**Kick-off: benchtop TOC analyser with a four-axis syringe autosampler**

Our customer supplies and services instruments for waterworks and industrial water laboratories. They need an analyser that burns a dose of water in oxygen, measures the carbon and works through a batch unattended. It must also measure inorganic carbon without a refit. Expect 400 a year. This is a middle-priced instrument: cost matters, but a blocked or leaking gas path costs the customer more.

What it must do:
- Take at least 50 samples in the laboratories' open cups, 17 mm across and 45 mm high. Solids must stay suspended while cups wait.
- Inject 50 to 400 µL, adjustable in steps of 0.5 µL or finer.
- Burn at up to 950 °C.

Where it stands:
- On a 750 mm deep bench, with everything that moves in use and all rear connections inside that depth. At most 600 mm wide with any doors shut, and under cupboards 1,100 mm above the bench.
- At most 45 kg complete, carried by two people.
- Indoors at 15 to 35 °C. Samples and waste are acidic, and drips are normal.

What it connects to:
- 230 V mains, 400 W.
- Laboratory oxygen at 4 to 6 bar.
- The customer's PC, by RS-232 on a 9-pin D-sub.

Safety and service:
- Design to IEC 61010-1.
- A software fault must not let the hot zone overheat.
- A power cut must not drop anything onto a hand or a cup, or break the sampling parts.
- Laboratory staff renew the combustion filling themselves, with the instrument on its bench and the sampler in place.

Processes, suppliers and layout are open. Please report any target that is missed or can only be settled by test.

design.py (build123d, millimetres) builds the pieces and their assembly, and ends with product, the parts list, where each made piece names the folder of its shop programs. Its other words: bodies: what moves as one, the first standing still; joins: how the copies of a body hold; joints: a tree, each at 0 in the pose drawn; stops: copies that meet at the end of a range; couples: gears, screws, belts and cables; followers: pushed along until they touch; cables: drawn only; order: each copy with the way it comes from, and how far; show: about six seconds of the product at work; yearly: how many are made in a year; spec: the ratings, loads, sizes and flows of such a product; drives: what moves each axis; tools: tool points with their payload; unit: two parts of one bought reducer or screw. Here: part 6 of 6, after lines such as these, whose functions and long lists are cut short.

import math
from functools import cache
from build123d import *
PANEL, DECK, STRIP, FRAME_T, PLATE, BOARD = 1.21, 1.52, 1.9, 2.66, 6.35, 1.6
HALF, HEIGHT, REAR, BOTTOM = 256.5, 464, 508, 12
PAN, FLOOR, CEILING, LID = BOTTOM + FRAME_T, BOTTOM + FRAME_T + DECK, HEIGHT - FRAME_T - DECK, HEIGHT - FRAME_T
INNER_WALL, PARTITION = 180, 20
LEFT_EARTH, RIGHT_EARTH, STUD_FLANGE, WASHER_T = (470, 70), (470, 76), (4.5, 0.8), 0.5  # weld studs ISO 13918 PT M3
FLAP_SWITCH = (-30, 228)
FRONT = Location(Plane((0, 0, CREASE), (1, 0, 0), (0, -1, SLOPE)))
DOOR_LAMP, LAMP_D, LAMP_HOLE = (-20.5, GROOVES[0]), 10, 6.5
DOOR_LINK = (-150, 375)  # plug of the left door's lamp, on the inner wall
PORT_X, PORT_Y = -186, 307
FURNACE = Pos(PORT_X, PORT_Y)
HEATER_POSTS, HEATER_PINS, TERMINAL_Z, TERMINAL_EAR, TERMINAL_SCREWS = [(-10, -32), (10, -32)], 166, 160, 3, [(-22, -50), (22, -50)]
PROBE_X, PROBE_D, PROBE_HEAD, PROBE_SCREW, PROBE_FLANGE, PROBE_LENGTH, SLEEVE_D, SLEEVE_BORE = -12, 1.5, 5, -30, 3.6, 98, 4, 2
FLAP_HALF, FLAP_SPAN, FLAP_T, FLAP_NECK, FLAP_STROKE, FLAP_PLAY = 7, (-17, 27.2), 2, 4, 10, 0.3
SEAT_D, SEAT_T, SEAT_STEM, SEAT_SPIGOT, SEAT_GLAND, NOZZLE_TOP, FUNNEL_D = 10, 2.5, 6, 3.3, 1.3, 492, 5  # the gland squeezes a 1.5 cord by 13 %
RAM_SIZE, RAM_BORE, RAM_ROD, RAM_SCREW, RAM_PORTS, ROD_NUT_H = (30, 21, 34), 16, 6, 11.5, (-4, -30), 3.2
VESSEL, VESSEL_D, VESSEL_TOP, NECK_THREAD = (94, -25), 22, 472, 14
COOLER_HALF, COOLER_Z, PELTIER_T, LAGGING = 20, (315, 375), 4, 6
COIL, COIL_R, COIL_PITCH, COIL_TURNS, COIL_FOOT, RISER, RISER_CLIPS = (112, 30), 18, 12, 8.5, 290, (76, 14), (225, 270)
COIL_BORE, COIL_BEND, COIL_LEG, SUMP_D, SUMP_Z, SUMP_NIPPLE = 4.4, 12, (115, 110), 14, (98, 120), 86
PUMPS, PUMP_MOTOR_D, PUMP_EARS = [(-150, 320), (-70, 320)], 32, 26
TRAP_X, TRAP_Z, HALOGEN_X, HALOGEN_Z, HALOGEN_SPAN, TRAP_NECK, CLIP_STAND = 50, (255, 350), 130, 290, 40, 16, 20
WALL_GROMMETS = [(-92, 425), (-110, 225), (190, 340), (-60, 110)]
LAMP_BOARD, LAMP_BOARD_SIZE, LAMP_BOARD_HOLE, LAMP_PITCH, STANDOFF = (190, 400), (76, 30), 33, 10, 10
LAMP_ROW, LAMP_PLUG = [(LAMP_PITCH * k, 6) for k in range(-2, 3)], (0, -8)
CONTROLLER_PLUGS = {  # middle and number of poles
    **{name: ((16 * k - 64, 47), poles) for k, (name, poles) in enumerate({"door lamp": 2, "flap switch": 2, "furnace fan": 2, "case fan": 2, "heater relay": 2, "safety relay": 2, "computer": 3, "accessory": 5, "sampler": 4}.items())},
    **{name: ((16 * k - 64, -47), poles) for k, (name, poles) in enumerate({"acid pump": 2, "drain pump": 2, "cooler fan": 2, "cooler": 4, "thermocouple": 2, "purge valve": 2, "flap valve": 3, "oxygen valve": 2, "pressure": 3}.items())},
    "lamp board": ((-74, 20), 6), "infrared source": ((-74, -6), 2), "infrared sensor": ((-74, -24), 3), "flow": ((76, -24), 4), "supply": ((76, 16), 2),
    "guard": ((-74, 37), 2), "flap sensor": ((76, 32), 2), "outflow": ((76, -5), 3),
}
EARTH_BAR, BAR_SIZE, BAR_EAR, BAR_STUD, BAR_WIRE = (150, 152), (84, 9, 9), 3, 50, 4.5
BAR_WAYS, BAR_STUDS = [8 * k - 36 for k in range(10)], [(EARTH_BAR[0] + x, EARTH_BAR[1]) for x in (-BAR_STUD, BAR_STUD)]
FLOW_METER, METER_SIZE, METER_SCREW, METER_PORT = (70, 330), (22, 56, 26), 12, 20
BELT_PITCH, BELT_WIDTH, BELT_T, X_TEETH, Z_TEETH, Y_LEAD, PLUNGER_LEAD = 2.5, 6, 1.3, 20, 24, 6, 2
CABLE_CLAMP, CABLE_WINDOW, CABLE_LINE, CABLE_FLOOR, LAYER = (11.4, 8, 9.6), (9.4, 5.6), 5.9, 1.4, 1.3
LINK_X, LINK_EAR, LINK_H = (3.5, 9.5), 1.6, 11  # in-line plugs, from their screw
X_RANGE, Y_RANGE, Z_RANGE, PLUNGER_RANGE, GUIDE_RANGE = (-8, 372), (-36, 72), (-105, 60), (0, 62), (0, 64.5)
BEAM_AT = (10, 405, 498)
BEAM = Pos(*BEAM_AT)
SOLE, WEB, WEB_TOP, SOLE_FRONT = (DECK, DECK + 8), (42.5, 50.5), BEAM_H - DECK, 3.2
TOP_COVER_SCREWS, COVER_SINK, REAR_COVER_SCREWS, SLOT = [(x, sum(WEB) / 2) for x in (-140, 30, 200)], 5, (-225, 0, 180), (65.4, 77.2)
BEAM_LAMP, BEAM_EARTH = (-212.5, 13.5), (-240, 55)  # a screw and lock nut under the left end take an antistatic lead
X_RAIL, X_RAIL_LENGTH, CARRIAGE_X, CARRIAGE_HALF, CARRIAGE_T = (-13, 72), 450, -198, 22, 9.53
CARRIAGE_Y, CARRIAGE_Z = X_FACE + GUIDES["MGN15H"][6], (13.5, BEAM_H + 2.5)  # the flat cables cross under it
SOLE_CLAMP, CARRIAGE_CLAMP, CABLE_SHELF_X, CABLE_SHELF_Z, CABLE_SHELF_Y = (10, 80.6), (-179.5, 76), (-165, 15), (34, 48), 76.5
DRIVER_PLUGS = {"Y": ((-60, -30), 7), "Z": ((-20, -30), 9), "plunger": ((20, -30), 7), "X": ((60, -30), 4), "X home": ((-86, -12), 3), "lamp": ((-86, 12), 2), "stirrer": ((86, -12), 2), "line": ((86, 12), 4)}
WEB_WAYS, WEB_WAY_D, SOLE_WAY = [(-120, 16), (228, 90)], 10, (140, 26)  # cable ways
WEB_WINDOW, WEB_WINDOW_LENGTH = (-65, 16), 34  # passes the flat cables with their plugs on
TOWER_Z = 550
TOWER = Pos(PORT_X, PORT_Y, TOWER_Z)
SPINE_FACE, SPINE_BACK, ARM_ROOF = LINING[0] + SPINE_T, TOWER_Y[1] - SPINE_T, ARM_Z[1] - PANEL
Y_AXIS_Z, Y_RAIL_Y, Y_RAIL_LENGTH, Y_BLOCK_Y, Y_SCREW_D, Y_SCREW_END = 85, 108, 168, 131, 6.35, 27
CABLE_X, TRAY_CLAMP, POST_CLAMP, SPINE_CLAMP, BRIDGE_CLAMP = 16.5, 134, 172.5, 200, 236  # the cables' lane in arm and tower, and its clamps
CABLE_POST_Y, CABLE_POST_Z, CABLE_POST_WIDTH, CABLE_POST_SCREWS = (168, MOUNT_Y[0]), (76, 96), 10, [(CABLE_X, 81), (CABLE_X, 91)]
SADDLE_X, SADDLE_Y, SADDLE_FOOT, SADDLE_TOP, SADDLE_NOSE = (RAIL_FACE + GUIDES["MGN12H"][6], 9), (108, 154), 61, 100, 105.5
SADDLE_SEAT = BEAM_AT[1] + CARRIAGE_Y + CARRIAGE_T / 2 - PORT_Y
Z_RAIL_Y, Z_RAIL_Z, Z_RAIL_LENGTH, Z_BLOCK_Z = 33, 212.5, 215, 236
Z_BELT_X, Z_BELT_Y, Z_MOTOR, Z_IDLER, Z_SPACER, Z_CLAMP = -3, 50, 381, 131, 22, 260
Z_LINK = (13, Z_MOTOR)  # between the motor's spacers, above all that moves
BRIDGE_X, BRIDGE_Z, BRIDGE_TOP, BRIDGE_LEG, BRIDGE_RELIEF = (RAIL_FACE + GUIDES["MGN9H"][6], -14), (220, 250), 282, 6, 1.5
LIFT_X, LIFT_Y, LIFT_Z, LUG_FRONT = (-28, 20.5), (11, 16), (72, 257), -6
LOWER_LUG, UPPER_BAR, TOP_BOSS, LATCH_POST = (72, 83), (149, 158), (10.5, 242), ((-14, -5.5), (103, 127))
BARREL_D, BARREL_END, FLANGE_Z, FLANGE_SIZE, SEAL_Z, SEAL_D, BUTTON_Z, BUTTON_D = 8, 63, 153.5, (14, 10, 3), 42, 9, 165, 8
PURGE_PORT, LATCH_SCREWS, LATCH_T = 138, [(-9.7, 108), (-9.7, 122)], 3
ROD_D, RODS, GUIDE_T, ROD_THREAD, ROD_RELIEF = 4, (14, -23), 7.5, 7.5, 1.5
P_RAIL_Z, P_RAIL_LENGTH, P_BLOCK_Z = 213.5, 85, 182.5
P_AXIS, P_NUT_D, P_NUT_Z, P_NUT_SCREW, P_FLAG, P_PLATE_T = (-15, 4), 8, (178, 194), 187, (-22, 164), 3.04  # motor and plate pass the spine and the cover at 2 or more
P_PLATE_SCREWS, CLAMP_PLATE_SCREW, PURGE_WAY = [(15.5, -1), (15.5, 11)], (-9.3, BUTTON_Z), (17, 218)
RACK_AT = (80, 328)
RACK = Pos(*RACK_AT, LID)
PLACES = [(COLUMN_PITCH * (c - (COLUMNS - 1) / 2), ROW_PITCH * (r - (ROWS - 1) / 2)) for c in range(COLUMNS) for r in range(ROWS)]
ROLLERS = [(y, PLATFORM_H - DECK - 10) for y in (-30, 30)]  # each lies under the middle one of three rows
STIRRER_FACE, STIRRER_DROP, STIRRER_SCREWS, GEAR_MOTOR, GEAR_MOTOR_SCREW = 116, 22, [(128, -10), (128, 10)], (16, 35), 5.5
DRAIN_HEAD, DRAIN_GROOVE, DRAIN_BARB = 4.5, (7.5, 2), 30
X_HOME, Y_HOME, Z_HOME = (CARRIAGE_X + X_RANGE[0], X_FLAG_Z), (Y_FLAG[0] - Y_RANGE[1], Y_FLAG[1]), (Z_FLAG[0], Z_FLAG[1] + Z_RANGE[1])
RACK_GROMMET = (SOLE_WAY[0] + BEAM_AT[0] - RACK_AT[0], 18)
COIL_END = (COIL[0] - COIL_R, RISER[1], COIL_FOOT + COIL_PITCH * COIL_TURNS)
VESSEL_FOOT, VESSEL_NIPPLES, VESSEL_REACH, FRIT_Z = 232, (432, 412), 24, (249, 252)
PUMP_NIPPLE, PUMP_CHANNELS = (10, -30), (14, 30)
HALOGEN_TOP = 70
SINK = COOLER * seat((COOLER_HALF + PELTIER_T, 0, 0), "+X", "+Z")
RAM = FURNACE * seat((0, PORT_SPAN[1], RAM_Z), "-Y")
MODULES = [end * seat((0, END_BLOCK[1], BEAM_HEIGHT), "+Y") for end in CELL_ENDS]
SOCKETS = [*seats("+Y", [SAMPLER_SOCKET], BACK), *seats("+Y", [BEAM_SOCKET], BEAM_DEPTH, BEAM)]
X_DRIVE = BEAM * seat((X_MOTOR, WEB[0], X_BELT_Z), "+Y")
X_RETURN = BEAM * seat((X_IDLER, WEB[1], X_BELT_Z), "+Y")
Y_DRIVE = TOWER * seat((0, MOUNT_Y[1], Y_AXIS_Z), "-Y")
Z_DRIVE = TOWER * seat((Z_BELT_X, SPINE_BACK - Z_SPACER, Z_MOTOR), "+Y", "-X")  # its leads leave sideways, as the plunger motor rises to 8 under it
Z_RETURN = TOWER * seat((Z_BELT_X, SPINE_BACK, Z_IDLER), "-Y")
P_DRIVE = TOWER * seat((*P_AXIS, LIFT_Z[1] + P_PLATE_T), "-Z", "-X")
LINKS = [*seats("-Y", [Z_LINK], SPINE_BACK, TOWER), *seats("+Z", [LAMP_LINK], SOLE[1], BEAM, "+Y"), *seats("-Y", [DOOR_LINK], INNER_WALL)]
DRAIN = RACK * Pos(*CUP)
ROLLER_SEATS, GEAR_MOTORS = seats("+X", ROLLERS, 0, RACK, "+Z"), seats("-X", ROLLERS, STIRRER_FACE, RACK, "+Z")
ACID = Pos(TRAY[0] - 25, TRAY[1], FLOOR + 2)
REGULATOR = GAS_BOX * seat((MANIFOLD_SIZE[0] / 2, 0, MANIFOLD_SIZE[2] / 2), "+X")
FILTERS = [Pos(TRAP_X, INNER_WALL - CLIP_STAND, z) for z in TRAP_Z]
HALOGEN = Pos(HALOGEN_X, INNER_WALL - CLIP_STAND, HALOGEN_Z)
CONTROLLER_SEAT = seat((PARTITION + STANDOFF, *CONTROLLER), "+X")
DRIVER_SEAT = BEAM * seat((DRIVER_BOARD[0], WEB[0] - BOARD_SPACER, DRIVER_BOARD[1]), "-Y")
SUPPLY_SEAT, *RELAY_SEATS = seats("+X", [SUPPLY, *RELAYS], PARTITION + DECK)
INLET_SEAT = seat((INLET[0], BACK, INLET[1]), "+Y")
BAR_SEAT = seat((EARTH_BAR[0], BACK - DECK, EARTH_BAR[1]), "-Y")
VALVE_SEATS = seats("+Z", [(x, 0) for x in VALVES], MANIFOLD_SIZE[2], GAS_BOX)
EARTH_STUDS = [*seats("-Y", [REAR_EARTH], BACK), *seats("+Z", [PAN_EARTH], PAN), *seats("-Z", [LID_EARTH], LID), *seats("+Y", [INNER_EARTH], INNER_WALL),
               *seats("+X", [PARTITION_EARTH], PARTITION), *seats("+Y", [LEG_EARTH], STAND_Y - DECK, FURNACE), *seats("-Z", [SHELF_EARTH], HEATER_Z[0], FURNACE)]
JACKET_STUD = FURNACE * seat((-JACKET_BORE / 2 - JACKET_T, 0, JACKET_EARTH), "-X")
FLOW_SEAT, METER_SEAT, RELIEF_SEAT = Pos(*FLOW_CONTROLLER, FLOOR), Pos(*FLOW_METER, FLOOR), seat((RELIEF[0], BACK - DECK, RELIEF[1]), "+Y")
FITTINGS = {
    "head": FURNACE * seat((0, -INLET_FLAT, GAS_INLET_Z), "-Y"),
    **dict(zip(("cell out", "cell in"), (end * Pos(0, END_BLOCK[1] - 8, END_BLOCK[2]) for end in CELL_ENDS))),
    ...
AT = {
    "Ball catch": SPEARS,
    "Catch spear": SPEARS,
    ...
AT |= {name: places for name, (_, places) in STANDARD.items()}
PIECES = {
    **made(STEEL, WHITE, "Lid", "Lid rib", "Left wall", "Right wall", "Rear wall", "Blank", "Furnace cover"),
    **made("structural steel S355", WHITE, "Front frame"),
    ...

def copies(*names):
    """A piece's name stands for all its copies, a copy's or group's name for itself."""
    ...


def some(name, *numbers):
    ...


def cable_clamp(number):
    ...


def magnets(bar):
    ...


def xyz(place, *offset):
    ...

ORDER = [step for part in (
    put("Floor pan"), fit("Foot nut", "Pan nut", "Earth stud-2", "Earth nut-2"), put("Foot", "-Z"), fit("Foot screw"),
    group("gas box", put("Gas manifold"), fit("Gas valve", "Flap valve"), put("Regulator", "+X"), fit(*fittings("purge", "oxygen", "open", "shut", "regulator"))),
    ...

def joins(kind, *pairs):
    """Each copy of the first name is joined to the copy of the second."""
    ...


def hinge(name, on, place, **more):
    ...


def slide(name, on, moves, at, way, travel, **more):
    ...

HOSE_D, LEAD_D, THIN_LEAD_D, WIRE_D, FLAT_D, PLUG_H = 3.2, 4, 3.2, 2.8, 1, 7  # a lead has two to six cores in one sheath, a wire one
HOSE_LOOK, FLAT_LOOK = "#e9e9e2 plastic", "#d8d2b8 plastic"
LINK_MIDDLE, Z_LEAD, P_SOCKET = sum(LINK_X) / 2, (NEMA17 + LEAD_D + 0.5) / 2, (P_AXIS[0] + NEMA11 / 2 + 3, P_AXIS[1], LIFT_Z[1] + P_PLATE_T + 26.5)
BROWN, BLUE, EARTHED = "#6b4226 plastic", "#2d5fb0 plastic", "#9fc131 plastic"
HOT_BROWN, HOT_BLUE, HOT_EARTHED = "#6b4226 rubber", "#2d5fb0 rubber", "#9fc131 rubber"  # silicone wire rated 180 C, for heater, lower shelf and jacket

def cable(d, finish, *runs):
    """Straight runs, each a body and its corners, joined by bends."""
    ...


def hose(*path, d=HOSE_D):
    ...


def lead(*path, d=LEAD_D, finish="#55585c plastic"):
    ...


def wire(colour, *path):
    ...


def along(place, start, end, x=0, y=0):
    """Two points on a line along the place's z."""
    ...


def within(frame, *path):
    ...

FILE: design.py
def passing(grommet, k=None, way=1):
    """Through a grommet, from its head if way is 1; k is one of six places round its bore."""
    x, y = (0, 0) if k is None else (5 * math.cos(k * math.pi / 3), 5 * math.sin(k * math.pi / 3))
    return along(AT["Grommet"][grommet - 1], 22, -40 if grommet > len(WALL_GROMMETS) else -24, x, y)[::way]


def controller(name):
    return along(CONTROLLER_SEAT, BOARD + PLUG_H, 34, *CONTROLLER_PLUGS[name][0])


def driver(name):
    return along(DRIVER_SEAT, BOARD + PLUG_H, 24, *DRIVER_PLUGS[name][0])


def bulkhead(number, way=1, name="Bulkhead"):
    return along(AT[name][number - 1], -20, -42)[::way]


def pump_port(name, side, channel=0):
    return within(AT[name][0], *[(side * PUMP_NIPPLE[0], y, PUMP_CHANNELS[channel]) for y in (PUMP_NIPPLE[1], -56)])


def vessel_port(z, reach):
    return within(FURNACE * Pos(*VESSEL), (0, -VESSEL_REACH, z), (0, -reach, z))


def into(name, reach=34):
    """Straight into a push-in fitting."""
    return along(FITTINGS[name], reach, 14)


def out_of(name, reach=34):
    return into(name, reach)[::-1]


def terminal(place, height, x, y):
    return along(place, height, height + 25, x, y)


def loops(k, *start):
    """Layer k of the four that roll in one loop from the beam to the carriage, and in a second along the arm; a clamp holds each end of each loop."""
    gap, lane = LAYER * (k - 1.5), SOLE_CLAMP[1]
    low, high, behind = SOLE[1] + CABLE_LINE - gap, CABLE_SHELF_Z[1] + 2.8 + gap, CARRIAGE_Y + CARRIAGE_T + CABLE_LINE + gap
    tray, top = SADDLE_FOOT + CABLE_LINE + gap, CABLE_POST_Z[1] + CABLE_LINE - gap
    beam = within(BEAM, (-15, lane, low), (45 + gap, lane, low), (45 + gap, lane, high))
    carriage = [*within(BEAM, *[(CARRIAGE_CLAMP[0], y, z) for y, z in ((behind, high), (behind, 87), (sum(SLOT) / 2 + gap, 98))]),
                *within(TOWER, *[(CABLE_X, y, z) for y, z in ((SADDLE_SEAT + gap, 59.5 + gap), (156, 59.5 + gap), (146, tray), (TRAY_CLAMP - 6, tray))])]
    arm = within(TOWER, (CABLE_X, 70 + gap, tray), (CABLE_X, 70 + gap, top), (CABLE_X, POST_CLAMP + 9, top))
    return ("frame", *start, *beam), ("carriage", *carriage), ("arm", *arm)


def up_the_tower(k):
    """Layer k turns back over the saddle, and rises through the clamp on the spine."""
    z, y = 108.6 - LAYER * (k - 1), SPINE_BACK - CABLE_LINE - LAYER * (k - 2)
    return (2, 188, z), (2, 66, z), (CABLE_X, y, 112), (CABLE_X, y, SPINE_CLAMP + 15)


def down_to_the_lift(k, end):
    """The third loop, which ends in the clamp on the bridge."""
    gap = LAYER * (k - 2)
    y = LIFT_Y[1] + BRIDGE_LEG + CABLE_LINE - LAYER / 2 + gap
    return (CABLE_X, SPINE_BACK - CABLE_LINE - gap, 292 - gap), (CABLE_X, y, 292 - gap), (CABLE_X, y, end)


def in_tower(*runs):
    return [(body, *within(TOWER, *path)) for body, *path in runs]


def flat(name, k, *ends):
    """A flat cable of seven or nine cores at 1.0 pitch, from the driver board out through the web's window; the three lie side by side there."""
    x = WEB_WINDOW[0] + 10 * (k - 1)
    return cable(FLAT_D, FLAT_LOOK, *loops(k, *driver(name), *within(BEAM, (x, 20, 12.5), (x, 52, 12.5), (x, 62, 10.8), (x, SOLE_CLAMP[1], 10.8))), *in_tower(*ends))


def earth(way, *path, colour=EARTHED):
    """From a terminal of its own in the earth bar."""
    x = BAR_WAYS[way]
    return wire(colour, *within(BAR_SEAT, (x, 0, BAR_WIRE), (x, -20, BAR_WIRE), (x, -20, 30)), *path)


def lug(number):
    return along(EARTH_STUDS[number - 1], 32, 9)


# Oxygen, 4 bar: inlet > regulator > manifold. From there to the flap's cylinder, to the purge line, and by the flow controller, 160 mL/min, past the relief valve to the furnace head.
# Measuring gas: tube > sump > coil > condensate vessel > aerosol filter > water stop > halogen trap > rear bridge > infrared cell > flow meter > outlet.
# Each hose at 4 or 6 bar ends in a push-in fitting or a ferrule. The relief valve keeps the glass under 0.5 bar, which is 10 N on the tube and 0.6 N on a nipple.
# All that the oxygen touches under pressure is cleaned for it; the hoses are PTFE, and only PFPE grease is used.
# On glass, traps, pumps and barbs the PTFE hoses end in short sleeves of FKM hose, which are left off
HOSES = [
    hose(*bulkhead(1, name="Gas union"), (-130, 464, 31), (-84, 464, 31), *into("regulator", 32)),
    hose(*out_of("oxygen"), *into("flow in", 74)),
    hose(*out_of("flow out", 60), *into("relief in", 45)),
    hose(*out_of("relief out", 50), (-10, 440, 300), (-10, 440, 408), (-10, 400, 423), (-10, 370, 449), (-10, 207, 449), *into("head", 82)),
    hose(*out_of("open"), (-234, 395, 170), (-234, 395, 425), (-234, 353, 425), *into("rod side", 42)),
    hose(*out_of("shut"), (-190, 420, 200), (-190, 400, 260), (-190, 400, 410), *into("piston side", 38)),
    hose(*out_of("purge", 68), *bulkhead(2, -1, "Gas union")),
    # The vessel's three upper hoses have slack for a lift of 100, which brings their nipples above the lid; the one from the coil lies level, so that no water stands in it
    hose(*within(FURNACE, COIL_END, (COIL_END[0], -4, COIL_END[2]), (141, -4, COIL_END[2]), (141, -87, COIL_END[2])), *vessel_port(COIL_END[2], 62)[::-1]),
    hose(*vessel_port(VESSEL_NIPPLES[0], 52), (-120, 230, 355), (-120, 202, 355), *passing(1, 3, -1), (15, 158, 425), (15, 158, 213), *along(FILTERS[0], -42, -16)),
    hose(xyz(FILTERS[0], 0, 0, 56), xyz(FILTERS[1], 0, 0, -16)),
    hose(*along(FILTERS[1], 24, 50), *along(HALOGEN, 110, HALOGEN_TOP, -HALOGEN_SPAN / 2)),
    hose(*along(HALOGEN, HALOGEN_TOP, 96, HALOGEN_SPAN / 2), (190, 158, 386), *passing(3), (190, 204, 110), *bulkhead(6, -1)),
    hose(*along(AT["Bulkhead"][5], 16, 38), *along(AT["Bulkhead"][4], 38, 16)),
    hose(*bulkhead(5), *into("cell in", 50)),
    hose(*out_of("cell out", 45), *into("meter in", 63)),
    hose(*out_of("meter out", 68), *bulkhead(4, -1)),
    hose(*along(ACID, 8, 180), *pump_port("Pump", -1)[::-1]),
    hose(*pump_port("Pump", 1), (-110, 158, 264), *passing(1, 4), (-106, 204, 345), (-106, 242, 345), *vessel_port(VESSEL_NIPPLES[1], 40)[::-1]),
    # One channel of the drain pump empties the vessel, the other the coil's sump; the vessel's hose hangs in a loop, and follows it up through the cooling block and out of the hatch
    hose(*along(FURNACE, VESSEL_FOOT, 205, *VESSEL), (-92, 215, 165), (-92, 215, 95), (-125, 215, 95), *passing(2, None, -1), (-80, 158, 225), *pump_port("Drain pump", -1)[::-1]),
    hose(*pump_port("Drain pump", 1), *passing(4, 1), (-57.5, 395, 114), (-57.5, 395, 200), (-170, 395, 200), *bulkhead(1, -1)),
    hose(*along(FURNACE, SUMP_NIPPLE, 62, *RISER), (-65, 250, 85), *passing(4, 3, -1), (-80, 146, 135), *pump_port("Drain pump", -1, 1)[::-1]),
    hose(*pump_port("Drain pump", 1, 1), (-48, 146, 135), *passing(4, 5), (-48, 380, 105), (-48, 390, 170), (-70, 440, 200), *bulkhead(3, -1)),
    hose(*along(DRAIN, -DRAIN_BARB, -215), (-120, 440, 200), *bulkhead(2, -1), d=6),
    # The purge line is a capillary of 0.2 bore, whose 1.8 m pass 75 mL/min to the ferrule in the syringe's side port
    cable(1.6, HOSE_LOOK, *loops(3, *along(AT["Gas union"][1], 16, 26), *along(AT["Grommet"][9], 37, -7), *within(BEAM, (-170, 85.5, 10.4), (-45, 85.5, 10.4))),
          *in_tower(("arm", *up_the_tower(3)), ("lift", *down_to_the_lift(3, PURGE_WAY[1]), (PURGE_WAY[0], 5, PURGE_WAY[1]), (20, 4, 205), (20, -8.8, 192), (20, -8.8, PURGE_PORT), (0, -8.8, PURGE_PORT)))),
]

# Rails: 230 V 1.8 A from the fused and switched inlet; 24 V 6.3 A from the power supply; 5 V 1 A from a converter on each of the two large boards.
# Heater, 1.3 A: inlet > safety relay, both poles > solid-state relay > terminal block > heater.
# The second thermocouple has its own amplifier and comparator, which drop the safety relay at 1010 C or when it breaks, and latch until the mains are switched off.
# Both junctions stand in the muffle's bore, so they read what the tube gets: 950 C at most in use, and the trip lies 90 K under the heater's rating.
# The flap's valve is bistable and stays as it is without power, so a stop leaves the flap open round the needle; it is pulsed shut only once Z has found its home switch.
# Controller, 24 V: a MOSFET each for the two pumps, four valve coils, two relays, door lamp, infrared source and Peltier element, 0.85 A; three fans straight from the rail.
# Controller, inputs: two thermocouples, cooler thermistor, pressure, inflow, outflow, infrared sensor, flap switch and flap sensor. Each has its own plug and its own lead of two to four cores.
# Sampler: 24 V 2.5 A, behind a 3.15 A fuse, and RS-232 by the M12 cable. Its board has four DRV8825 at 1/16 step (X and Z 1.2 A, Y and plunger 0.7 A), four home switch inputs,
# and a MOSFET each for the stirrer's two motors, the lamp and the Z brake.
# X has a motor and a switch lead; Y, Z and plunger each have one flat cable, which feeds the home switch from the motor's plug; Z's plug sits behind its motor, on the spine.
# The mains switch is the stop, and shuts the brake.
# Each sheet that mains could reach has an earth stud, the furnace's lower shelf and jacket too; the front frame, doors and sampler lie behind these.
# The inlet's earth has a stud to itself on the rear wall; every other stud has one wire, from a terminal of its own in the earth bar beside it. Ring lugs and toothed washers are left off
MAINS = [
    lead(*along(INLET_SEAT, -34, -70, -7, -10), (80, 400, 215), *terminal(SUPPLY_SEAT, 18, 72, 25)[::-1], d=7),
    wire(BROWN, *along(INLET_SEAT, -34, -58, 7, -10), (120, 449, 294), *terminal(RELAY_SEATS[1], 46, 9, 14)[::-1]),
    wire(BROWN, *terminal(RELAY_SEATS[1], 46, 9, -14), (92, 454, 204), xyz(RELAY_SEATS[0], 14, 14, 25)),
    wire(HOT_BROWN, *terminal(RELAY_SEATS[0], 25, -14, 14), *passing(6, 0, -1), (-90, 290, 140), *along(FURNACE, 140, HEATER_PINS, *HEATER_POSTS[1])),
    wire(BLUE, *along(INLET_SEAT, -34, -64, 7, 10), (120, 431, 294), *terminal(RELAY_SEATS[1], 46, -9, 14)[::-1]),
    wire(HOT_BLUE, *terminal(RELAY_SEATS[1], 46, -9, -14), (110, 408, 133), *passing(6, 2, -1), (-80, 264, 131), (-196, 264, 131), *along(FURNACE, 146, HEATER_PINS, *HEATER_POSTS[0])),
    wire(EARTHED, *along(INLET_SEAT, -34, -56, -7, 10), (160, 450, 185), *lug(1)),
    earth(9, (215, *RIGHT_EARTH), (HALF - 6, *RIGHT_EARTH)),
    # The left wall's wire has a loop of slack in the corner, so that it stays on when the wall comes off
    earth(1, (90, 440, 127), *passing(6, 4, -1), (-40, 478, 132), (-200, 478, 132), (-240, 440, 132), (-240, 440, 390), (-225, 470, 390), (-225, *LEFT_EARTH), (6 - HALF, *LEFT_EARTH)),
    earth(7, (170, 462, 110), *lug(2)),
    earth(6, (170, 430, 160), (170, 420, 390), *lug(3)),
    earth(8, (225, 430, 150), *lug(4)),
    earth(0, (100, 470, 130), *lug(5)),
    earth(3, (95, 436, 122), *passing(6, 5, -1), (-150, 412, 130), *lug(6)),
    earth(2, (95, 446, 142), *passing(6, 1, -1), (-30, 351, 148), *lug(7), colour=HOT_EARTHED),
    earth(4, (100, 425, 130), *passing(6, 3, -1), (-30, 340, 132), (-250, 340, 132), (-250, PORT_Y, 170), *along(JACKET_STUD, 13, 4), colour=HOT_EARTHED),
]
CABINET_LEADS = [
    lead(*terminal(SUPPLY_SEAT, 18, 72, -25), (85, 386, 200), (85, 386, 366), controller("supply")[0], d=5),
    lead(*controller("heater relay"), (75, 412, 380), (75, 412, 176), *terminal(RELAY_SEATS[0], 25, -14, -14)[::-1]),
    lead(*controller("safety relay"), (100, 420, 397), (100, 420, 280), *terminal(RELAY_SEATS[1], 46, -9, 0)[::-1]),
    *[lead(*controller(name), (100, 440, 385 - 15 * k), *along(socket, -45, -10)) for k, (name, socket) in enumerate(zip(("computer", "accessory"), AT["Interface socket"]))],
    lead(*controller("sampler"), (120, 374, 420), *along(SOCKETS[0], -60, -12), d=5),
    lead(*controller("case fan"), (80, 294, 430), (140, 455, 430), *along(AT["Case fan"][1], 50, 25, 0, 39)),
    lead(*controller("furnace fan"), *passing(5, 0, -1), (-2, 455, 425), *along(AT["Case fan"][0], 50, 25, 0, 39)),
    lead(*controller("flap switch"), *passing(5, 2, -1), (-2, FLAP_SWITCH[1], 420), *along(Pos(*FLAP_SWITCH, LID), -42, -18)),
    lead(*controller("flap sensor"), *passing(5, 1, -1), (-20, 362, 434), (-120, 362, 434), *within(RAM, (10, -43, -28), (10, -RAM_SIZE[1] / 2, -28))),
    lead(*controller("door lamp"), *passing(5, 4, -1), (-2, 204, 429), *passing(1, 1, -1), (DOOR_LINK[0] + LINK_MIDDLE, 158, 429), *within(LINKS[2], (LINK_MIDDLE, 24, 6), (LINK_MIDDLE, 3.5, 6))),
    lead(*along(LINKS[2], LINK_H, 34, LINK_MIDDLE), *within(FRONT, (-195, 200, -40), (-195, 150, 10), (-195, DOOR_LAMP[1] - 20, 10), (DOOR_LAMP[0], DOOR_LAMP[1] - 20, 10)), *along(AT["Lamp"][0], -28, -12)),
    lead(*controller("lamp board"), (LAMP_BOARD[0], 236, LAMP_BOARD[1] + LAMP_PLUG[1]), (LAMP_BOARD[0], INNER_WALL + STANDOFF + BOARD + PLUG_H, LAMP_BOARD[1] + LAMP_PLUG[1])),
    *[lead(*controller(name), *passing(8, k, -1), (-2, 236 - 4 * k, 290), (pump[0], 236 - 4 * k, 290), (pump[0], 236 - 4 * k, pump[1]), (pump[0], INNER_WALL + 44, pump[1])) for k, (name, pump) in enumerate(zip(("acid pump", "drain pump"), PUMPS))],
    lead(*controller("cooler fan"), *passing(8, 2, -1), *within(SINK, (-55, 0, 40), (-30, 0, 40))),
    lead(*controller("cooler"), *passing(8, 3, -1), *within(SINK, (-62, 12, -2), (-COOLER_HALF, 12, -2))),
    lead(*controller("thermocouple"), *passing(8, 4, -1), (-2, 283, 134), *within(FURNACE, (PROBE_X, -22, 134), (PROBE_X, -15, 155), (PROBE_X, -PROBE_HEAD / 2, 164)), finish="#2f8f46 plastic"),
    lead(*controller("guard"), (72, 250, 290), *passing(8, 5, -1), (-10, 290, 124), (-120, 290, 124), *within(FURNACE, (-PROBE_X, -17, 136), (-PROBE_X, -15, 155), (-PROBE_X, -PROBE_HEAD / 2, 164)), finish="#2f8f46 plastic"),
    *[lead(*controller(name), (60 + 4 * k, 380, 260), *passing(7, k, -1), *within(valve, (0, -30, 26), (0, -15, 26))) for k, (name, valve) in enumerate(zip(("purge valve", "flap valve", "oxygen valve"), VALVE_SEATS))],
    lead(*controller("pressure"), (72, 380, 260), *passing(7, 3, -1), (-100, 400, 88), *within(REGULATOR, (0, 58, 18), (0, 34, 18))),
    lead(*controller("flow"), (76, 380, 260), *passing(7, 4, -1), *within(FLOW_SEAT, (0, -38, 62), (0, -12, 62))),
    lead(*controller("outflow"), (110, 370, 300), (110, FLOW_METER[1], 100), *along(METER_SEAT, 62, METER_SIZE[2] + 6)),
    lead(*controller("infrared source"), (95, 205, 300), (95, 205, 39), *along(MODULES[0], 55, 28)),
    lead(*controller("infrared sensor"), (100, 236, 280), (100, 472, 60), *along(MODULES[1], 53, 28)),
]

SAMPLER_LEADS = [
    lead(*along(SOCKETS[0], 36, 56), *along(SOCKETS[1], 69.5, 36), d=5, finish="black rubber"),
    lead(*along(SOCKETS[1], -12, -20), *within(BEAM, (WEB_WAYS[1][0], 56, WEB_WAYS[1][1]), (WEB_WAYS[1][0], 12, WEB_WAYS[1][1])), *driver("line")[::-1]),
    lead(*driver("X"), *within(X_DRIVE, (-45, 0, -34.5), (-24, 0, -34.5))),
    lead(*driver("lamp"), *within(LINKS[1], (LINK_MIDDLE, -45, 26), (LINK_MIDDLE, -20, 6), (LINK_MIDDLE, -3.5, 6))),
    lead(*along(LINKS[1], LINK_H, 34, LINK_MIDDLE), *within(BEAM, (BEAM_LAMP[0], 24, 43)), *along(AT["Lamp"][1], -23, -12)),
    lead(*driver("X home"), *within(BEAM, (WEB_WAYS[0][0], 20, 13.3), (WEB_WAYS[0][0], 46, 13.3), (WEB_WAYS[0][0], 57, 13.3), (X_HOME[0] + 30, 55, 12), (X_HOME[0] + 3, 55, 12))),
    lead(*driver("stirrer"), *within(BEAM, (*SOLE_WAY, 24)),
         *within(RACK, (RACK_GROMMET[0], BEAM_AT[1] + SOLE_WAY[1] - RACK_AT[1], RACK_GROMMET[1]), (RACK_GROMMET[0], 52, RACK_GROMMET[1]), (138, 56, ROLLERS[1][1]), (138, ROLLERS[1][0] + GEAR_MOTOR[0] / 2, ROLLERS[1][1]))),
    lead(*within(RACK, *[(138, y - math.copysign(GEAR_MOTOR[0] / 2, y), z) for y, z in ROLLERS])),  # its cores cross, so the motors turn opposite ways
    flat("Y", 0, ("arm", (15, 190, 108.6), (15, 226, 108.6), (-26, 238, 108.6), (-27, 238, Y_AXIS_Z), (-24, 238, Y_AXIS_Z))),
    flat("Z", 1, ("arm", *up_the_tower(1), (CABLE_X, 54, 340), (Z_LINK[0] + LINK_MIDDLE, 54, 357), (Z_LINK[0] + LINK_MIDDLE, 54, Z_MOTOR - 10.5))),
    cable(LEAD_D, "#55585c plastic", ("arm", xyz(LINKS[0], LINK_MIDDLE, 0, LINK_H), *within(Z_DRIVE, (-Z_LEAD, 0, 3), (-Z_LEAD, 0, -25)))),
    flat("plunger", 2, ("arm", *up_the_tower(2)), ("lift", *down_to_the_lift(2, 224), (6, 27, 224), (6, 27, P_SOCKET[2]), (6, *P_SOCKET[1:]), P_SOCKET)),
    cable(LEAD_D, "#55585c plastic", ("arm", *within(TOWER, (-24, 238, Y_AXIS_Z), (-29, 238, Y_AXIS_Z - 3), (-29, 232, 58), (-29, 205, 58), (-29, Y_HOME[0], 57)))),
    cable(THIN_LEAD_D, "#55585c plastic", *in_tower(("arm", (Z_LINK[0] + LINK_MIDDLE, 48, Z_MOTOR - 10.5), (Z_LINK[0] + LINK_MIDDLE, 43, 358), (-26, 43, 358), (-26, Z_HOME[0] + 4, Z_HOME[1] + 3)))),
    cable(THIN_LEAD_D, "#55585c plastic", *in_tower(("lift", P_SOCKET, (4.5, *P_SOCKET[1:]), (4.5, 21, P_SOCKET[2]), (4.5, 21, 254.7), (-17, 21, 254.7), (-28, 4, 254.7), (-26, 4, 236), (-26, 8.5, 175), (P_FLAG[0] - 2, 9, P_FLAG[1] + 3)))),
]
CABLES = HOSES + MAINS + CABINET_LEADS + SAMPLER_LEADS

SAMPLE = [RACK_AT[0] + PLACES[43][0] - PORT_X, RACK_AT[1] + PLACES[43][1] - PORT_Y]
SQUEEZE = 0.5  # of the needle's seal on the nozzle's lip; the height is taught, with 4.5 of the lift's travel in hand
DIP, INJECT, DOSE = 46, TOWER_Z - NOZZLE_TOP + SEAL_Z + SQUEEZE, 45
STIRRERS = ("stirrer", "rear stirrer")

product = {
    "name": "TOC analyzer with syringe autosampler",
    "yearly": 400,
    "pieces": PIECES,
    "bodies": {
        "frame": [],
        "carriage": copies("X block", "Carriage", "X block screw", "X flag", "Belt clamp-1", *some("Clamp screw", 1, 2), "Saddle", "Saddle screw", "Y block", "Y block screw", "Y flag", "Y nut", "Y nut screw",
                           "Saddle pin", *cable_clamp(2), *cable_clamp(3)),
        "arm": copies("Arm and tower spine", "End plate", "End plate screw", "Motor mount", "Mount screw", "Arm cover", "Arm cover screw", "Tower cover", "Tower cap", "Tower screw", "Tower cap screw", "Thumb screw",
                      "Y rail", "Y rail screw", "Y motor", "Y motor screw", "Y buffer", "Buffer screw", "Y pad", "Z rail", "Z rail screw", "Z motor", "Z motor screw", "Motor spacer", "Z plug", "Plug screw-1", "Z idler axle", "Idler nut-2", "Z belt",
                      *some("Home switch", 2, 3), *some("Switch screw", 2, 3), *some("Buffer", 5, 6), "Arm rail pin", "Cable post", "Cable post screw", *cable_clamp(4), *cable_clamp(5)),
        "lift": copies("Z block", "Z block screw", "Z flag", "Lift bridge", "Bridge screw", "Bridge pin", "Belt clamp-2", *some("Clamp screw", 3, 4), "Syringe carrier", "Syringe latch", "Latch screw", "Plunger rail", "Plunger rail screw",
                       "Plunger motor plate", "Motor plate screw", "Motor plate pin", "Plunger motor", "Plunger motor screw", "Home switch-4", "Switch screw-4", "Syringe", "Syringe port", "Flange ring", "Needle", "Needle seal", *cable_clamp(6)),
        "plunger": copies("Plunger block", "Plunger block screw", "Plunger slide", "Plunger flag", "Plunger nut", "Plunger nut screw", "Plunger clamp", "Plunger clamp screw", "Syringe plunger", "Button ring"),
        "needle guide": copies("Needle guide", "Long rod", "Short rod", "Rod clip"),
        "X rotor": copies("X rotor", "X pulley", "Pulley screw-1"),
        "X idler": copies("X idler"),
        "Y rotor": copies("Y lead screw"),
        "Z rotor": copies("Z rotor", "Z pulley", "Pulley screw-2"),
        "Z idler": copies("Z idler"),
        "plunger rotor": copies("Plunger lead screw"),
        "flap": copies("Port flap", "Piston rod", "Rod nut"),
        **{name: copies(f"Stirrer rotor-{k}", f"Stirrer bar-{k}", f"Stirrer journal-{k}", *some("Stirrer hub", k, k + 2), *some("Stirrer set screw", k, k + 2), *magnets(k)) for k, name in enumerate(STIRRERS, 1)},
    },
    "joins": [
        *joins("press", (["Foot nut", "Pan nut", "Earth stud-2"], "Floor pan"), (["Lid nut", "Earth stud-3"], "Lid"), (["Rear wall nut", "Earth stud-1", "Earth bar stud"], "Rear wall"),
               (["Inner wall nut", "Earth stud-4", "Lamp standoff"], "Inner wall"), (["Partition nut", "Earth stud-5", "Controller standoff"], "Partition"), ("Carrier nut", "Carrier plate"),
               ([*some("Leg nut", 1, 2), "Earth stud-6"], "Furnace leg-1"), (some("Leg nut", 3, 4), "Furnace leg-2"), (["Lower shelf nut", "Earth stud-7"], "Furnace shelf-1"), ("Upper shelf nut", "Furnace shelf-2"),
               ("Stay nut", "Furnace stay"), ("Rest nut", "Tube rest"), ("Stirrer standoff", "Platform"), ("Stirrer bush", "Platform end-1"), ("X rail pin", "Beam profile"), ("Arm rail pin", "Arm and tower spine"),
               (["X flag", "Saddle pin"], "Carriage"), ("Y flag", "Saddle"), ("Z flag", "Lift bridge"),
               (["Bridge pin", "Motor plate pin"], "Syringe carrier"), (["Plunger flag", "Plunger nut"], "Plunger slide"), ("Needle seal", "Needle")),
        *joins("glue", ("Left insert", "Left door"), ("Right insert", "Right door"), ("Door magnet-1", "Left door"), ("Door magnet-2", "Right door"), (["Peltier element", "Cooler lagging"], "Cooling block"), ("Y pad", "Motor mount"),
               ("Lamp-1", "Left door"), ("Lamp-2", "Beam cover"), ("Cell window-1", "Cell block-1"), ("Cell window-2", "Cell block-2"),
               *[([*magnets(k), *some("Stirrer hub", k, k + 2)], f"Stirrer bar-{k}") for k in (1, 2)]),
        # The doors' spears are pushed into the catches by hand, and pull out again
        *joins("press", *[(f"Catch spear-{k}", f"Ball catch-{k}") for k in range(1, 5)]),
        *joins("clamp", ("Coil clip", "Condensing coil"), ("Trap clip-1", "Aerosol filter"), ("Trap clip-2", "Water stop"), (some("Trap clip", 3, 4), "Halogen trap"), ("Fork clamp", "Combustion tube"), ("Fork clamp", "Condensing coil")),
        # The studs are capacitor-discharge welded, and rib and shelf are spot welded every 40
        *joins("weld", ("Left wall stud", "Left wall"), ("Right wall stud", "Right wall"), ("Jacket stud", "Furnace jacket"), ("Lid rib", "Lid"), ("Cable shelf", "Beam back")),
        # The handles' legs are TIG-tacked into the three plates, and dressed flush under the base
        *joins("weld", *[("Rack handle", plate) for plate in copies("Rack base", "Rack deck")]),
        *joins("rests", ("Furnace cover", "Lid"), ("Drip tray", "Floor pan"), ("Reagent bottle", "Drip tray"), ("Rack base", "Platform"), ("Vial", "Rack base"), (["Acid bottle", "Rinse cup"], "Bottle holder"),
               ("Quartz wool", "Combustion tube"), ("Catalyst", "Quartz wool"), ("Mat roll", "Catalyst")),
    ],
    "joints": [
        slide("X", "frame", "carriage", xyz(BEAM, CARRIAGE_X, WEB[1] + 6, X_RAIL[1]), "+X", X_RANGE),
        slide("Y", "carriage", "arm", xyz(TOWER, SPINE_FACE + 5, Y_BLOCK_Y, Y_AXIS_Z), "+Y", Y_RANGE),
        slide("Z", "arm", "lift", xyz(TOWER, SPINE_FACE + 4, Z_RAIL_Y, Z_BLOCK_Z), "+Z", Z_RANGE, after={"flap": FLAP_STROKE}),
        slide("plunger", "lift", "plunger", xyz(TOWER, 0, LIFT_Y[0] - 3, P_BLOCK_Z), "+Z", PLUNGER_RANGE),
        slide("needle guide", "lift", "needle guide", xyz(TOWER, RODS[0], 0, LOWER_LUG[1]), "+Z", GUIDE_RANGE, holds_by="load"),
        slide("flap", "frame", "flap", xyz(RAM), "+Y", (0, FLAP_STROKE)),
        hinge("X rotor", "frame", X_DRIVE), hinge("X idler", "frame", X_RETURN), hinge("Y rotor", "arm", Y_DRIVE), hinge("Z rotor", "arm", Z_DRIVE), hinge("Z idler", "arm", Z_RETURN),
        hinge("plunger rotor", "lift", P_DRIVE), *[hinge(name, "frame", place) for name, place in zip(STIRRERS, GEAR_MOTORS)],
    ],
    "stops": [
        {"joint": "needle guide", "at": 0, "between": ["Rod clip-1", "Syringe carrier-1"]},
        {"joint": "needle guide", "at": GUIDE_RANGE[1], "between": ["Needle guide-1", "Syringe carrier-1"]},
    ],
    "followers": [{"joint": "needle guide", "between": ["Needle guide-1", "Port block-1", "Vial-44"], "toward": -1}],
    "couples": [
        {"follows": "X rotor", "drive": "X", "ratio": 360 / (X_TEETH * BELT_PITCH), "between": ["X pulley-1", "Belt clamp-1"], "belt": "X belt-1"},
        {"follows": "X idler", "drive": "X rotor", "between": ["X idler-1", "X pulley-1"], "belt": "X belt-1"},
        {"follows": "Y rotor", "drive": "Y", "ratio": -360 / Y_LEAD, "between": ["Y lead screw-1", "Y nut-1"], "unit": True},
        {"follows": "Z rotor", "drive": "Z", "ratio": 360 / (Z_TEETH * BELT_PITCH), "between": ["Z pulley-1", "Belt clamp-2"], "belt": "Z belt-1"},
        {"follows": "Z idler", "drive": "Z rotor", "between": ["Z idler-1", "Z pulley-1"], "belt": "Z belt-1"},
        {"follows": "plunger rotor", "drive": "plunger", "ratio": 360 / PLUNGER_LEAD, "between": ["Plunger lead screw-1", "Plunger nut-1"], "unit": True},
    ],
    "drives": [
        {"joint": "X", "by": ["X motor-1", "X rotor-1"], "rated": 35, "peak": 52, "speed": 200},
        {"joint": "Y", "by": ["Y motor-1", "Y lead screw-1"], "rated": 80, "peak": 120, "speed": 80},
        {"joint": "Z", "by": ["Z motor-1", "Z rotor-1"], "rated": 21, "peak": 29, "speed": 150, "brake": True},
        {"joint": "plunger", "by": ["Plunger motor-1", "Plunger lead screw-1"], "rated": 30, "peak": 60, "speed": 40},
        {"joint": "flap", "by": ["Flap cylinder-1", "Piston rod-1"], "rated": 60, "peak": 80, "speed": 50},  # at 4 bar; the flap drags with 3 to 6 N
        *[{"joint": name, "by": [f"Stirrer motor-{k}", f"Stirrer rotor-{k}"], "rated": 0.04, "peak": 0.1, "speed": 1800} for k, name in enumerate(STIRRERS, 1)],
    ],
    "tools": [{"on": "Needle-1", "at": xyz(TOWER, 0, 0, 1), "payload_kg": 0.05}],
    "cables": CABLES,
    "order": ORDER,
    "show": [
        {"move": {"X": SAMPLE[0], "Y": SAMPLE[1], "Z": 20, "stirrer": 720, "rear stirrer": -720}, "seconds": 1.3},
        {"move": {"Z": -DIP}, "seconds": 0.6},
        {"move": {"plunger": DOSE}, "seconds": 0.7},
        {"move": {"Z": 20}, "seconds": 0.6},
        {"move": {"X": 0, "Y": 0, "flap": FLAP_STROKE}, "seconds": 1.3},
        {"move": {"Z": -INJECT}, "seconds": 0.8},
        {"move": {"plunger": 0}, "seconds": 0.6},
    ],
    "spec": {
        "grams": 39000,
        "size": [None, None, 960],
        "volts": 230,
        "watts": 400,
        "hot": {"Heater-1": 950, "Insulation-1": 140, "Peltier element-1": 55},  # for the insulation its outer face, for the element its warm side
        "flows": [{"of": "oxygen", "bar": 0.1, "in": xyz(FITTINGS["cell in"], 0, 0, 12), "out": xyz(FITTINGS["cell out"], 0, 0, 12), "bore": 1.6}],  # through the infrared cell
    },
}
